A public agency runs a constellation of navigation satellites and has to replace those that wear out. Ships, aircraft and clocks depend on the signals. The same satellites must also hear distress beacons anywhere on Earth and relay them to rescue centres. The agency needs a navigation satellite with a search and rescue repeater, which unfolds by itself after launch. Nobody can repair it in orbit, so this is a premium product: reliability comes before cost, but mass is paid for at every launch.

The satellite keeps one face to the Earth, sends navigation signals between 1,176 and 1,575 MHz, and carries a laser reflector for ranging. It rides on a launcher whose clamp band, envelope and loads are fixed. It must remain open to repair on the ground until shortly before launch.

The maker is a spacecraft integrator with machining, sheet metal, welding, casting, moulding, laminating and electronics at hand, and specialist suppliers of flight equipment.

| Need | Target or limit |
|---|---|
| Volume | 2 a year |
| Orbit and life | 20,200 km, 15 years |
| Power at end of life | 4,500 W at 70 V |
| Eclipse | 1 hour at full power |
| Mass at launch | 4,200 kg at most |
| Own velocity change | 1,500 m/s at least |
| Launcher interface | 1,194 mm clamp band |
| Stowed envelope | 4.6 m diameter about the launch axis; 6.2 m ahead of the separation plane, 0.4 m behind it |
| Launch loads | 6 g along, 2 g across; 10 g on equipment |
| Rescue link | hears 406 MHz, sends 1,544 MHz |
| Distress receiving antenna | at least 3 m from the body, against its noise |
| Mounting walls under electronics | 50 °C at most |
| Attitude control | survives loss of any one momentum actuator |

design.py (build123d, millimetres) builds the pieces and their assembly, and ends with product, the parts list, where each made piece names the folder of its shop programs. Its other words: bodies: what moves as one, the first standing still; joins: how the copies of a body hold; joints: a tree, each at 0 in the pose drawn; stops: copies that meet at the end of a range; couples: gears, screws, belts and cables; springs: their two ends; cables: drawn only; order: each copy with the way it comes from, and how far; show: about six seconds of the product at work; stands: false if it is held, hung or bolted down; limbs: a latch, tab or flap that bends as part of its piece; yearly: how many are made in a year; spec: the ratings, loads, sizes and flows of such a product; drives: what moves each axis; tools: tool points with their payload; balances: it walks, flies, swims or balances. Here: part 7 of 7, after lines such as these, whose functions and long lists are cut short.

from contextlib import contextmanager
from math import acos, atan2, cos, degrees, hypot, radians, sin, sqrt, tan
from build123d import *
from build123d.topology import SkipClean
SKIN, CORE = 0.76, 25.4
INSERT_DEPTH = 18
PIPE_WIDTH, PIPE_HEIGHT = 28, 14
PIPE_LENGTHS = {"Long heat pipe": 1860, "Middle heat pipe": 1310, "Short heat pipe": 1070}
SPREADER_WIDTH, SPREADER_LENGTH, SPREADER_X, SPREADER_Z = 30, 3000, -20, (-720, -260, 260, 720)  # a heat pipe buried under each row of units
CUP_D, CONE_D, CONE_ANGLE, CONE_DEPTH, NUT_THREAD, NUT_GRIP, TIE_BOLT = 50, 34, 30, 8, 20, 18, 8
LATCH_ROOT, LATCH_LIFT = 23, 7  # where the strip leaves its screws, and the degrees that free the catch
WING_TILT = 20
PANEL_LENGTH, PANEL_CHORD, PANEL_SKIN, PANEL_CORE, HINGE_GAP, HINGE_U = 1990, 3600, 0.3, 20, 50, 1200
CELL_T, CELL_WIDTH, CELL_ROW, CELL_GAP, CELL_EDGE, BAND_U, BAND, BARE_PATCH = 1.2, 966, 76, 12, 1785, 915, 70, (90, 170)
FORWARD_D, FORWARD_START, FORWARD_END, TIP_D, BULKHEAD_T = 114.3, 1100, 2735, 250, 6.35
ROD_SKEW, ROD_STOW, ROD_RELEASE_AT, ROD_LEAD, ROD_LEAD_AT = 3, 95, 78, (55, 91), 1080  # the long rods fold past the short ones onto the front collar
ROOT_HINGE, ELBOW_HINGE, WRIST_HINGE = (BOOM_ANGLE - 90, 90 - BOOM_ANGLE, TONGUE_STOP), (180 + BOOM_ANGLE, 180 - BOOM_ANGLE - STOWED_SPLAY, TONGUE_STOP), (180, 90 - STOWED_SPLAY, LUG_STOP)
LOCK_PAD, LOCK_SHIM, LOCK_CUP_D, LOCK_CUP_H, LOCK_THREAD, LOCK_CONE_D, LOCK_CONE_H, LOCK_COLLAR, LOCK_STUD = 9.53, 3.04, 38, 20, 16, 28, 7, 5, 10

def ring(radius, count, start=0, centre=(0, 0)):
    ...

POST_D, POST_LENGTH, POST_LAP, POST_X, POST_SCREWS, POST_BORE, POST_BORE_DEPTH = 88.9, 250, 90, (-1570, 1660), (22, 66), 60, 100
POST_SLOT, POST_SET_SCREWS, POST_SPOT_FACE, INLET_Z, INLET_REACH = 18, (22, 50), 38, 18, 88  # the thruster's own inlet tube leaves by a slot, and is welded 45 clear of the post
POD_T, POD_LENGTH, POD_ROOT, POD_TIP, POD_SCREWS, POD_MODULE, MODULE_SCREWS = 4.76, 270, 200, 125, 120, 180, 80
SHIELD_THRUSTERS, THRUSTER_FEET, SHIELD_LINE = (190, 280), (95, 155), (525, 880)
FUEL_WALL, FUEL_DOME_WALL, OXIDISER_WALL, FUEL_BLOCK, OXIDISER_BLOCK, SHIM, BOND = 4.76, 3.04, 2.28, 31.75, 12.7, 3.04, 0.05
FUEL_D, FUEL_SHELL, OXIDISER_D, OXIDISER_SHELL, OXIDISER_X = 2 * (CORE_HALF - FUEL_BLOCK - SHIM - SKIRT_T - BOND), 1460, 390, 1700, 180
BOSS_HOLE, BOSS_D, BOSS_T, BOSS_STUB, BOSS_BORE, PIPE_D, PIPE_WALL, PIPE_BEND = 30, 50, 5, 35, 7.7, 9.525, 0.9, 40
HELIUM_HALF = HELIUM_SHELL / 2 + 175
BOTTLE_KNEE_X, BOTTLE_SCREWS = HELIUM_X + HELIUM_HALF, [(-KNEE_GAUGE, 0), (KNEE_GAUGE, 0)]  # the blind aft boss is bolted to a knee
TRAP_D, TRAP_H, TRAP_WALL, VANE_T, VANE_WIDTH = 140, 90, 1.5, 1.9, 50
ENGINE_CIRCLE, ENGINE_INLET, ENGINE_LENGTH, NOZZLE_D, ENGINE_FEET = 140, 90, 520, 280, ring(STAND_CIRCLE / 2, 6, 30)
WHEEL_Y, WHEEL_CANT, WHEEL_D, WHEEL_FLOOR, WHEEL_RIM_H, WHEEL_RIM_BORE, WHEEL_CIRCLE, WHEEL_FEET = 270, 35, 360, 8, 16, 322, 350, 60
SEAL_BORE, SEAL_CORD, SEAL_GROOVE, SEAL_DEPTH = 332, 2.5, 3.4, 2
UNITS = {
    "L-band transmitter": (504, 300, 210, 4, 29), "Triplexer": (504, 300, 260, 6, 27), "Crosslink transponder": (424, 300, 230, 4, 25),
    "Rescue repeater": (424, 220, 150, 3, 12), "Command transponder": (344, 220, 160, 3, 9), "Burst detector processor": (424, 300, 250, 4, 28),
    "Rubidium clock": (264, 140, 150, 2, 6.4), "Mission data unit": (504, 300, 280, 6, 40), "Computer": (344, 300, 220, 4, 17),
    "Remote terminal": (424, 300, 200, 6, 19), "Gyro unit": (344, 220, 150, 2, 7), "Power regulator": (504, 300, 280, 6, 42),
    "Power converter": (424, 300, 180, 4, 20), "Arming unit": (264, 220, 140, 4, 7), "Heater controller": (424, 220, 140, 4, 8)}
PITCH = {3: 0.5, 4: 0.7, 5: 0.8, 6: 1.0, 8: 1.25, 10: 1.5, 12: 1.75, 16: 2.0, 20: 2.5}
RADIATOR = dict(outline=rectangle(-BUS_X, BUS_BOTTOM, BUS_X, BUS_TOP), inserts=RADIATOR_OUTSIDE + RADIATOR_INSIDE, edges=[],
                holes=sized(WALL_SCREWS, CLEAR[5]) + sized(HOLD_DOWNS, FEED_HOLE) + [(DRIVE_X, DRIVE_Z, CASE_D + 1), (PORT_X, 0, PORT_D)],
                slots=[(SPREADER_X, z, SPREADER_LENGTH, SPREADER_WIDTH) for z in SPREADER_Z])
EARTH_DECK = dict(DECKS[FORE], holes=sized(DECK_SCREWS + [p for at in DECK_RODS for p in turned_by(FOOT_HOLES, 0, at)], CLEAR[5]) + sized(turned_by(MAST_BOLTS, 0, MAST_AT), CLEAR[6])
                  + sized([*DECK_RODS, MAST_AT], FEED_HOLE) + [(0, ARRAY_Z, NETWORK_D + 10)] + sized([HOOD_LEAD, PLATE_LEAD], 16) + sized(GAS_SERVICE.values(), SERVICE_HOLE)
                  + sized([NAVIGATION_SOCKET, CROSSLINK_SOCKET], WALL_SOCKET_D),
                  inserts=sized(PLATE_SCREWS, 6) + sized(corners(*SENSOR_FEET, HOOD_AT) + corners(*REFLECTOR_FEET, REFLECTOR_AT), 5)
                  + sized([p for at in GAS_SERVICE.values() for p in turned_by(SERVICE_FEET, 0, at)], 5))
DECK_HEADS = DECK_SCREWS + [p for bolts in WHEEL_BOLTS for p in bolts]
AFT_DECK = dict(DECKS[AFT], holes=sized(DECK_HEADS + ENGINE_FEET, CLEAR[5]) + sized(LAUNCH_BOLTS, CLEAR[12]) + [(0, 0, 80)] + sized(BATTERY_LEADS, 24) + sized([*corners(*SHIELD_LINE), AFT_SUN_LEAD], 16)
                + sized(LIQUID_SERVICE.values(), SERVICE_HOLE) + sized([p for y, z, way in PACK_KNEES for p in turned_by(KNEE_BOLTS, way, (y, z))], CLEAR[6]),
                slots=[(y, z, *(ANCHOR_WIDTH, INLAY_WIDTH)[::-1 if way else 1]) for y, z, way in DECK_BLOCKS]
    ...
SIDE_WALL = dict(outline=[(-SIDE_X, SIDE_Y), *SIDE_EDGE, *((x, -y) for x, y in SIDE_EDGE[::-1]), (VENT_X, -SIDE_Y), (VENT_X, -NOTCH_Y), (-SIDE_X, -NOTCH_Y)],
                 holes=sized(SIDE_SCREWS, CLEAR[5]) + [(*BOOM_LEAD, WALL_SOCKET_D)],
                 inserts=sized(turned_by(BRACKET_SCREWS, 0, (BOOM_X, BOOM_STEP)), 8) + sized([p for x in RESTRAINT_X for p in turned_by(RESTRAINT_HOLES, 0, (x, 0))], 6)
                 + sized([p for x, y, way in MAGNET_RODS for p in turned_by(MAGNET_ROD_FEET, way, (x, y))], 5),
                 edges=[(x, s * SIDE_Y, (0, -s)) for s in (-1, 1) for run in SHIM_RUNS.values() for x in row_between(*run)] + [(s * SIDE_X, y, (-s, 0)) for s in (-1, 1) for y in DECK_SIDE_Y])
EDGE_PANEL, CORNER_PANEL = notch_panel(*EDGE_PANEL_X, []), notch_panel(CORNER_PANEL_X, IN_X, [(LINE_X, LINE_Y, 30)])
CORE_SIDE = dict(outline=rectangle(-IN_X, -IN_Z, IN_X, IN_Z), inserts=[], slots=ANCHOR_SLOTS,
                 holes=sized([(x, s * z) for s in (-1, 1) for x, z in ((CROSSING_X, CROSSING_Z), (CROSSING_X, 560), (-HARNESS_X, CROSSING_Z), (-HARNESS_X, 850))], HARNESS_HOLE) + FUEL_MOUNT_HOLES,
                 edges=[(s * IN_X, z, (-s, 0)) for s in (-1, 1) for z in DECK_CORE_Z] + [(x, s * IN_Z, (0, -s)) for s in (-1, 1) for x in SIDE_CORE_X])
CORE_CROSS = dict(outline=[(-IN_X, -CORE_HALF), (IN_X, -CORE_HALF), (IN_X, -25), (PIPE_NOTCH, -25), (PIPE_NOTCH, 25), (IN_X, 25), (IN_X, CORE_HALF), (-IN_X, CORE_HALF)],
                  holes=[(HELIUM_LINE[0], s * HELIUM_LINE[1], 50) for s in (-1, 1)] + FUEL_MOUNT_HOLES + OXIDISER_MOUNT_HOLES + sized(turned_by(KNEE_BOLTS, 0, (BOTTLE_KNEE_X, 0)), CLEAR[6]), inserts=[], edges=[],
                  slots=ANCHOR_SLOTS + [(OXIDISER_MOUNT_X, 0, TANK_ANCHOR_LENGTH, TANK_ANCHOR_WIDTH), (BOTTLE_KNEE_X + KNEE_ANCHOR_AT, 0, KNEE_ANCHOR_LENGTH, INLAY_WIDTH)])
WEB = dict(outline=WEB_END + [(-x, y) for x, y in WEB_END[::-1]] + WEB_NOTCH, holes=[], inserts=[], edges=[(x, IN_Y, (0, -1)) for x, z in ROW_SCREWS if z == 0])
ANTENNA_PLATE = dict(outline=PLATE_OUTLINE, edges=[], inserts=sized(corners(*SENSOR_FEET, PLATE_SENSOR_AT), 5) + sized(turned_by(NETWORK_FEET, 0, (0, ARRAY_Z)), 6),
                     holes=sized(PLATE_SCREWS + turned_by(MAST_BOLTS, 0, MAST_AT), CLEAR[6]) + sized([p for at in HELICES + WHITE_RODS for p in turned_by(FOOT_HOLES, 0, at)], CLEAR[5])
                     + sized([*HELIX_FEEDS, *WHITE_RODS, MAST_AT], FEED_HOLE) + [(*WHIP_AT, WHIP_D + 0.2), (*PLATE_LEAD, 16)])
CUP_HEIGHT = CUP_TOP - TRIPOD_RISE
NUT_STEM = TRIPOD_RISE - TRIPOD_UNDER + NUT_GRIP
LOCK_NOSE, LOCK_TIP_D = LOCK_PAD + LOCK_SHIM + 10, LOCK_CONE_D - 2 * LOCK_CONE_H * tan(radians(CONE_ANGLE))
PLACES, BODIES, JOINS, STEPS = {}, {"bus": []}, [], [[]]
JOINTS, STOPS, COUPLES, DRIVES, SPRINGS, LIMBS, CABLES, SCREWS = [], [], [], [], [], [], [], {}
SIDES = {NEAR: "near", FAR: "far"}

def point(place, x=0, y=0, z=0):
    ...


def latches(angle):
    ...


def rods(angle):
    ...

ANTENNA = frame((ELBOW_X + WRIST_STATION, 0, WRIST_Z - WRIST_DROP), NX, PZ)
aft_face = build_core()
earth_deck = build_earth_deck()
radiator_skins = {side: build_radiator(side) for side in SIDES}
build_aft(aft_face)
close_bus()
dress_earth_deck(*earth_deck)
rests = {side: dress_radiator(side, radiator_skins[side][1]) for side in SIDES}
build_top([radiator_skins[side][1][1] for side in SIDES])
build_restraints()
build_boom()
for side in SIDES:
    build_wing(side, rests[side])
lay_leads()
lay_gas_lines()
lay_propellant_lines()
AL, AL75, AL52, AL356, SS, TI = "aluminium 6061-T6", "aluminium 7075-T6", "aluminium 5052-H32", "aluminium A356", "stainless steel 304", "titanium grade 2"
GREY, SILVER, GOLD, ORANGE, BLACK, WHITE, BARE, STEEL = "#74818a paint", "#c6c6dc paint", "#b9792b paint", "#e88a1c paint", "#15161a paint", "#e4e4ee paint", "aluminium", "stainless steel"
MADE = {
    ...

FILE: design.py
    ("phenolic laminate", ORANGE): ["Helix nose", "Mast collar", "Whip", "Whip cap"],

    ("phenolic laminate", WHITE): ["Radome", "Long radome", "Radome nose"],
    ("phenolic laminate", "#5e0d10 paint"): ["Rescue radome", "Rescue nose"],
    ("felt", "#c6c6dc plastic"): ["Strip blanket", "Aft blanket", "Upper blanket", "Lower blanket", "Zenith blanket", "Boom wall blanket", "Edge panel blanket", "Corner panel blanket",
                                  "Inner deck blanket", "Lower deck blanket", "Upper deck blanket", "Battery blanket", "Battery end blanket"],
    ("felt", "#74818a plastic"): ["Trim blanket"],
    ("FR4", "green"): ["Drive board", "Wheel board"]}
HONEYCOMBS = {"Radiator": RADIATOR, "Earth deck": EARTH_DECK, "Aft deck": AFT_DECK, "Side wall": SIDE_WALL, "Core side": CORE_SIDE, "Core cross": CORE_CROSS, "Web": WEB, "Antenna plate": ANTENNA_PLATE,
              "Edge panel": EDGE_PANEL, "Corner panel": CORNER_PANEL}
HONEYCOMB_DENSITY, PANEL_DENSITY, CELL_MASS = 72e-6, 26e-6, 1.15e-3  # g a mm3, g a mm3, g a mm2


def thread(d, start, end, male=False):
    return {"male": male, "d": d, "pitch": PITCH[d], "from": list(start), "to": list(end)}


def bought(what, grams, finish, material="aluminium", threads=None):
    return {"bought": what, "grams": round(grams, 1), "finish": finish, "material": material, **({"threads": threads} if threads else {})}


def honeycomb(panel):
    outline = panel["outline"]
    area = abs(sum(a[0] * b[1] - a[1] * b[0] for a, b in zip(outline, outline[1:] + outline[:1]))) / 2
    threads = [thread(d, (x, y, CORE), (x, y, 0)) for x, y, d in panel["inserts"]]
    threads += [thread(5, (x, y, CORE / 2), (x + a * INSERT_DEPTH, y + b * INSERT_DEPTH, CORE / 2)) for x, y, (a, b) in panel["edges"]]
    return bought("aluminium honeycomb 1/8-5056-0.001, 25.4 thick, cut to size, with locking NAS1834 inserts and a potted ferrule in each screw hole", area * CORE * HONEYCOMB_DENSITY + 10 * len(threads), "#d9d9d6 paint", threads=threads)


def cell_module(span):
    return bought("triple junction solar cell module with cover glass, 70 V strings", CELL_WIDTH * span * CELL_MASS, "#4b6781 paint", "glass")


PIECES = {name: {"folder": name.lower().replace(" ", "_").replace("-", "_"), "material": material, "finish": finish} for (material, finish), names in MADE.items() for name in names}
PIECES["Rescue nose"]["folder"] = PIECES["Radome nose"]["folder"]
GEAR, STEPPER, SLIP_RING = "strain wave gear set, size 25, hollow, 200:1", "frameless stepper motor 84 x 22, 1.5 degrees, prime and spare windings, 28 V 14 W, 0.4 Nm", "slip ring, 30 ways, 120 V, 40 A"
WHEEL_MOTOR, POT, DAMPER = "frameless brushless motor 76 x 16, eight poles, Hall sensors, 28 V, 0.04 Nm/A, 7.5 A", "hollow shaft dual potentiometer 10 kohm", "viscous rotary damper 150 Nm s/rad"
PAIR, DRUM_DAMPER = "angular contact bearing pair 71813 DB, 65 x 85 x 20", "hollow viscous rotary damper 250 Nm s/rad"
HEATER = "foil heater 28 V {} W with thermostat and thermal cut-out"
PIECES.update({name: {"bought": size, "finish": "#b08a4a paint" if name == "Button screw M5x40" else STEEL} for name, size in SCREWS.items()})
PIECES.update({f"{name} honeycomb": honeycomb(panel) for name, panel in HONEYCOMBS.items()})
PIECES.update({name: bought(f"{name.lower()}, space qualified, fused", 1000 * sizes[4], "#26272b paint") for name, sizes in UNITS.items()})
PIECES["Power regulator"]["bought"] = "power regulator 70 V 65 A, space qualified, with battery chargers, cell protection and fuses"
PIECES.update({name: bought(f"flanged grooved ammonia heat pipe {PIPE_HEIGHT} x {length}, sealed", 0.43 * length, GREY) for name, length in PIPE_LENGTHS.items()})
PIECES.update({f"{name} panel honeycomb": bought("aluminium honeycomb 1/4-5056-0.0007, 20 thick, cut to size", PANEL_LENGTH * PANEL_CHORD * PANEL_CORE * PANEL_DENSITY, BLACK) for name in ("Inner", "Outer")})
PIECES.update({name: bought(f"sleeve grommet for a {name.split()[1]} mm hole", int(name.split()[1]) / 11, "black rubber", "silicone") for name in PLACES if name.startswith("Grommet")})
PIECES.update({
    "Inner cell module": cell_module(BAND_U - BAND), "Edge cell module": cell_module(CELL_EDGE - BAND_U - BAND / 2), "Full cell module": cell_module(CELL_EDGE), "Split cell module": cell_module(CELL_EDGE - BAND / 2),
    "Output bearing inner ring": bought(PAIR, 110, STEEL, "steel"), "Output bearing outer ring": bought(PAIR, 140, STEEL, "steel"),
    "Motor bearing inner ring": {"bought": "BEARING 6805"}, "Motor bearing outer ring": {"bought": "BEARING 6805"},
    "Wheel bearing inner ring": {"bought": "BEARING 6202"}, "Wheel bearing outer ring": {"bought": "BEARING 6202"},
    "Flexspline": bought(GEAR, 130, STEEL, "steel"), "Circular spline": bought(GEAR, 470, STEEL, "steel"), "Wave generator": bought(GEAR, 160, STEEL, "steel"),
    "Stepper stator": bought(STEPPER, 460, "copper", "steel"), "Stepper rotor": bought(STEPPER, 280, "blackened steel", "steel"),
    "Wheel stator": bought(WHEEL_MOTOR, 290, "copper", "steel"), "Wheel magnet ring": bought(WHEEL_MOTOR, 120, "blackened steel", "steel"),
    "Potentiometer case": bought(POT, 45, SILVER), "Potentiometer wiper": bought(POT, 10, "black plastic"),
    "Slip ring stator": bought(SLIP_RING, 1400, BLACK), "Slip ring rotor": bought(SLIP_RING, 700, "brass", "brass"),
    "Damper case": bought(DAMPER, 190, BLACK), "Damper rotor": bought(DAMPER, 30, STEEL, "steel"),
    "Latch switch": bought("sealed plunger microswitch 8 x 24, 28 V", 5, STEEL, "steel"),
    "Drum damper case": bought(DRUM_DAMPER, 330, SILVER), "Drum damper rotor": bought(DRUM_DAMPER, 110, STEEL, "steel"),
    "Rod spring": bought("slotted tube tape spring hinge 22.3 x 130 x 0.1", 5.7, STEEL, "stainless spring steel 301"), "Strap release": bought("thermal knife release with its aramid cord and reel, 28 V", 75, WHITE),
    "Motor wave washer": bought("wave spring washer 30 x 36.5 x 0.3, for bearing 6805", 0.8, STEEL, "spring steel"),
    "Trim screw": {"bought": "ISO4026 M5x6"}, "Wheel vent": bought("sintered vent filter M8", 7, STEEL, "steel", [thread(8, (0, 0, 0), (0, 0, -WHEEL_FLOOR), True)]),
    "Post washer": bought("washer DIN 440 R 6.6 x 22 x 2", 5, STEEL, "steel"), "Case grommet": bought("sleeve grommet for a 12 mm hole, 9 long", 1, "black rubber", "silicone"),
    "Tube grommet": bought("sleeve grommet for a 14.3 mm bore, 12 long", 0.5, "black rubber", "silicone"),
    "Cable grip": bought("split cable grip 16 x 22 x 12 for a 10 mm cable", 4, "black rubber", "silicone"), "Clinch nut": {"bought": "CLINCH M5"}, "Hinge clip": {"bought": "DIN6799 9"}, "Wheel seal": {"bought": f"ORING {SEAL_BORE}x{SEAL_CORD}"},
    "Wheel socket": bought("hermetic circular socket, 6 ways, keyed", 35, STEEL, "steel"),
    "Release nut": bought("low shock release nut for an M8 tie bolt, 28 V, with its socket", 330, GOLD, "steel", [thread(NUT_THREAD, (0, 0, NUT_STEM - NUT_GRIP - 6), (0, 0, NUT_STEM), True)]),
    "Tie bolt": bought("hold-down tie bolt in its spring retractor and catcher", 130, STEEL, "steel"),
    "Lock actuator": bought("shape memory release actuator with a notched M8 bolt, 28 V", 140, WHITE, "steel", [thread(LOCK_THREAD, (0, 0, 0), (0, 0, LOCK_NOSE), True)]),
    "Lock cone": bought("hold-down cone stud M10, tapped for a notched M8 bolt, dry lubricated", 35, STEEL, TI, [thread(LOCK_STUD, (0, 0, 0), (0, 0, -18), True)]),
    "Fuel cushion": bought("edge channel 14 x 18, 1280 long", 370, "#b5482e plastic", "silicone"), "Oxidiser cushion": bought("edge channel 14 x 18, 560 long", 165, "#b5482e plastic", "silicone"),
    "Engine isolator": bought("zirconia spacer 14 x 6.6 x 5", 3.6, WHITE, "ceramic"), "Washer M12": {"bought": "ISO7089 M12", "finish": STEEL},
    "Cell sleeve": bought("insulating cell sleeve 114 x 180, polyimide film and glass cloth", 55, "#b8722c plastic", "polyimide"), "Battery fuse": bought("bolted fuse 125 A 125 V DC in its insulating holder", 110, WHITE, "ceramic"),
    "Damper heater": bought("blanketed " + HEATER.format(5), 12, BLACK, "polyimide"), "Drum heater": bought("blanketed " + HEATER.format(10), 18, SILVER, "polyimide"),
    "Buried heat pipe": bought(f"dual bore grooved ammonia heat pipe {CORE} x {SPREADER_LENGTH}, sealed, 600 W m", 0.65 * SPREADER_LENGTH, BARE),
    "Break panel": bought("harness break panel with four keyed circular sockets", 600, "#26272b paint"), "Wall socket": bought("keyed bulkhead feed-through socket with coaxial contacts", 70, STEEL),
    "Fuel heater": bought(HEATER.format(30), 50, ORANGE, "polyimide"), "Oxidiser heater": bought(HEATER.format(15), 30, ORANGE, "polyimide"), "Battery heater": bought(HEATER.format(100), 70, ORANGE, "polyimide"),
    "Crosslink element": bought("UHF quadrifilar helix element with its feed hybrid", 90, "copper", "polyimide"),
    "Command element": bought("S-band quadrifilar helix element with its feed hybrid, Earth coverage, 4 dBi on its axis", 20, "copper", "polyimide"),
    "Rescue divider": bought("four-way power divider, 1544 MHz", 120, BARE),
    "Helium valve": bought("helium latch valve, 310 bar, 28 V", 450, STEEL, TI), "Check valve": bought("double check valve, two seats in series", 230, STEEL, TI),
    "Service valve": bought("fill and drain valve with sealing cap, keyed to its fluid", 150, STEEL, TI), "Relief valve": bought("burst disc and relief valve, 21 bar", 320, STEEL, TI),
    "Propellant trap": bought(f"screen propellant trap {TRAP_D} x {TRAP_H}", 450, STEEL, TI),
    "Battery cell": bought("nickel-hydrogen twin cell, 2.5 V 100 Ah", 3900, STEEL, "steel"),
    "Mirror sheet": bought("optical solar reflector tiles on a carrier", 190, "#ccd0e6 paint", "glass"),
    "Magnet rod": bought("magnetic torque rod 400 A m2, 28 V", 9500, BLACK, "steel"),
    "Beam network": bought("L-band beam forming network with ten-way UHF crosslink divider", 14000, "#26272b paint"),
    "Feed hybrid": bought("UHF quadrature hybrid", 450, BARE),
    "Fuel dome": bought(f"hemispherical tank head {FUEL_D:.1f} x {FUEL_DOME_WALL}, bored {BOSS_HOLE}", 15200, STEEL, TI),
    "Helium bottle": bought("overwrapped helium bottle 45 l, 310 bar, boss mounted", 11000, BLACK, threads=[thread(6, (x, y, HELIUM_HALF), (x, y, HELIUM_HALF - 16)) for x, y in BOTTLE_SCREWS]),
    "Pressure regulator": bought("series helium regulator, 310 to 17 bar", 1600, STEEL, TI),
    "Valve module": bought("propellant latch valve and filter module, 28 V", 7500, STEEL, TI),
    "Main engine": bought("liquid apogee engine 450 N", 5200, "#8f847f paint", TI, [thread(6, (x, y, 0), (x, y, 12)) for x, y in ring(ENGINE_CIRCLE / 2, 4, 45)]),
    "Small thruster": bought("hydrazine thruster 0.9 N with its inlet tube, blanketed", 450, SILVER, "steel", [thread(6, (-POST_BORE / 2, 0, z), (12 - POST_BORE / 2, 0, z)) for z in POST_SET_SCREWS]),
    "Thruster pair": bought("two hydrazine thrusters 0.9 N, blanketed", 1400, SILVER, "steel", [thread(6, (0, s * MODULE_SCREWS / 2, 0), (0, s * MODULE_SCREWS / 2, 16)) for s in (-1, 1)]),
    "Large thruster": bought("hydrazine thruster 22 N", 750, STEEL, "steel", [thread(5, (x, 0, 0), (x, 0, 14)) for x in THRUSTER_FEET]),
    "Earth sensor": bought("infrared Earth sensor, 28 V", 3500, WHITE), "Sun sensor": bought("three-eyed Sun sensor", 450, WHITE),
    "Aft sun sensor": bought("three-eyed Sun sensor on a foot", 250, WHITE), "Wing sun sensor": bought("two-axis Sun sensor", 35, BLACK),
    "Retroreflector": bought("laser retroreflector array, 48 corner cubes", 4500, SILVER),
    "Command antenna": bought("S-band biconical antenna", 280, "#4a4a4c paint"), "Mast elbow": bought("right-angle coaxial connector, blanketed", 90, ORANGE),
    "Inner cable clamp": bought("cushioned tube clamp 50.8 with cable eye", 22, WHITE), "Outer cable clamp": bought("cushioned tube clamp 69.85 with cable eye", 28, WHITE)})
for name in ("Hinge latch", "Rod spring", "Motor wave washer"):
    PIECES[name]["flexible"] = True
PIECES["Hold-down cup"]["threads"] = [thread(NUT_THREAD, (0, 0, 0), (0, 0, CUP_HEIGHT - CONE_DEPTH))]
PIECES["Lock cup"]["threads"] = [thread(LOCK_THREAD, (0, 0, 0), (0, 0, LOCK_CUP_H - LOCK_CONE_H))]


def wings(**angles):
    return {f"{name} {joint.replace('_', ' ')}": angle for name in SIDES.values() for joint, angle in angles.items()}


def boom(folded):
    return {name: hinge[1] * folded for name, hinge in (("boom root", ROOT_HINGE), ("boom elbow", ELBOW_HINGE), ("antenna wrist", WRIST_HINGE))}


def wheels(angle):
    return {f"wheel {number}": angle for number in range(1, 5)}


product = {
    "name": "GPS III navigation and search and rescue satellite",
    "yearly": 2,
    "pieces": PIECES,
    "bodies": BODIES,
    # Screws in panels run in locking inserts; all others are staked with epoxy.
    "joins": JOINS,
    # Wing and boom hinges open once by their springs and are folded by hand on the ground, their latches lifted.
    # At launch, sixteen tie bolts hold the wings, four cords the inner boom, four notched bolts the antenna, and a fifth cord the long rods.
    # The rods' cord is cut last, once the three potentiometers show the boom open.
    "joints": JOINTS,
    "stops": STOPS,
    "couples": COUPLES,
    "drives": DRIVES,
    "springs": SPRINGS,
    "limbs": LIMBS,
    # Rails: 70 V, 65 A from the wings through the slip rings, or from two batteries, each two packs of 35 V, 100 Ah in series, held by the power regulator; 28 V, 40 A from each of the two converters.
    # Each wall has one trunk, and one bundle across the core joins the two; every unit takes supply and serial bus from it by its white lead, and signals by its brown one.
    # Two wing steppers, 28 V 0.5 A a phase: two bridges each on either drive board, fused at 3 A, plugs J1 and J2, through the trunks.
    # The prime and the spare board each have their own winding and potentiometer track; the tracks' gaps lie opposite, and serve as the index.
    # Three boom potentiometers: plug J3, through the boom cable. Eight latch switches: the wing harness and slip rings, to the remote terminals.
    # Four wheel motors, 28 V, 5 A rated and 7.5 A peak: three half bridges on the board in each wheel, fused at 10 A, through its socket.
    # Sixteen release nuts, four lock actuators, five cord releases (the rods' through the boom cable), valves, engine and thrusters, 28 V: the arming unit.
    # Earth sensors, four Sun sensors (the wings' through the slip rings), gyros and magnet rods: the computers and remote terminals.
    # Heaters, 28 V, 22 A: the heater controller; through the aft break panels tanks 60 W, lines 50 W and thrusters 20 W above 10 C, batteries 400 W above -5 C;
    # through wing harnesses and boom cable eleven dampers 70 W, above 10 C until all is open. Each battery pack has a 125 A fuse in its plus lead.
    # Radio: transmitters, triplexer, near deck socket, beam network, twelve helices; crosslink transponders, far deck socket, divider, ten white rods;
    # command transponders, each switched between the whip (on station) and the mast's bicone; boom antenna (406 MHz), rescue repeaters, divider, four rescue helices (1544 MHz).
    # There is no brake and no stop button: the arming relay on each drive board, whose coil runs through the loop at J4, cuts the steppers' supply.
    # Helium holds the tanks at 17 bar through the climb to orbit; after that the three latch valves shut and the tanks blow down.
    "cables": CABLES,
    "order": STEPS[0],
    "show": [{"move": {**wings(wing=WING_TILT - 90), **latches(LATCH_LIFT), **rods(ROD_STOW), **wheels(720)}, "seconds": 1},
             {"move": {**wings(root=90, knuckle=180, inner_hinge=180, outer_hinge=180), **boom(1)}, "seconds": 1.5},
             {"move": {**wings(root=0, knuckle=0, inner_hinge=0, outer_hinge=0), **boom(0)}, "seconds": 2.5},
             {"move": {**wings(wing=120), **latches(0), **rods(0), **wheels(2160)}, "seconds": 1.5},
             {"move": wings(wing=0), "seconds": 1}],
    "tools": [{"on": "Tip disc-1", "at": point(ANTENNA, 0, 0, FORWARD_END), "payload_kg": 0}],  # the boom carries its antenna and nothing more
    "balances": True,
    "stands": False,
    "spec": {"grams": 2050000, "volts": 70, "watts": 4500}}
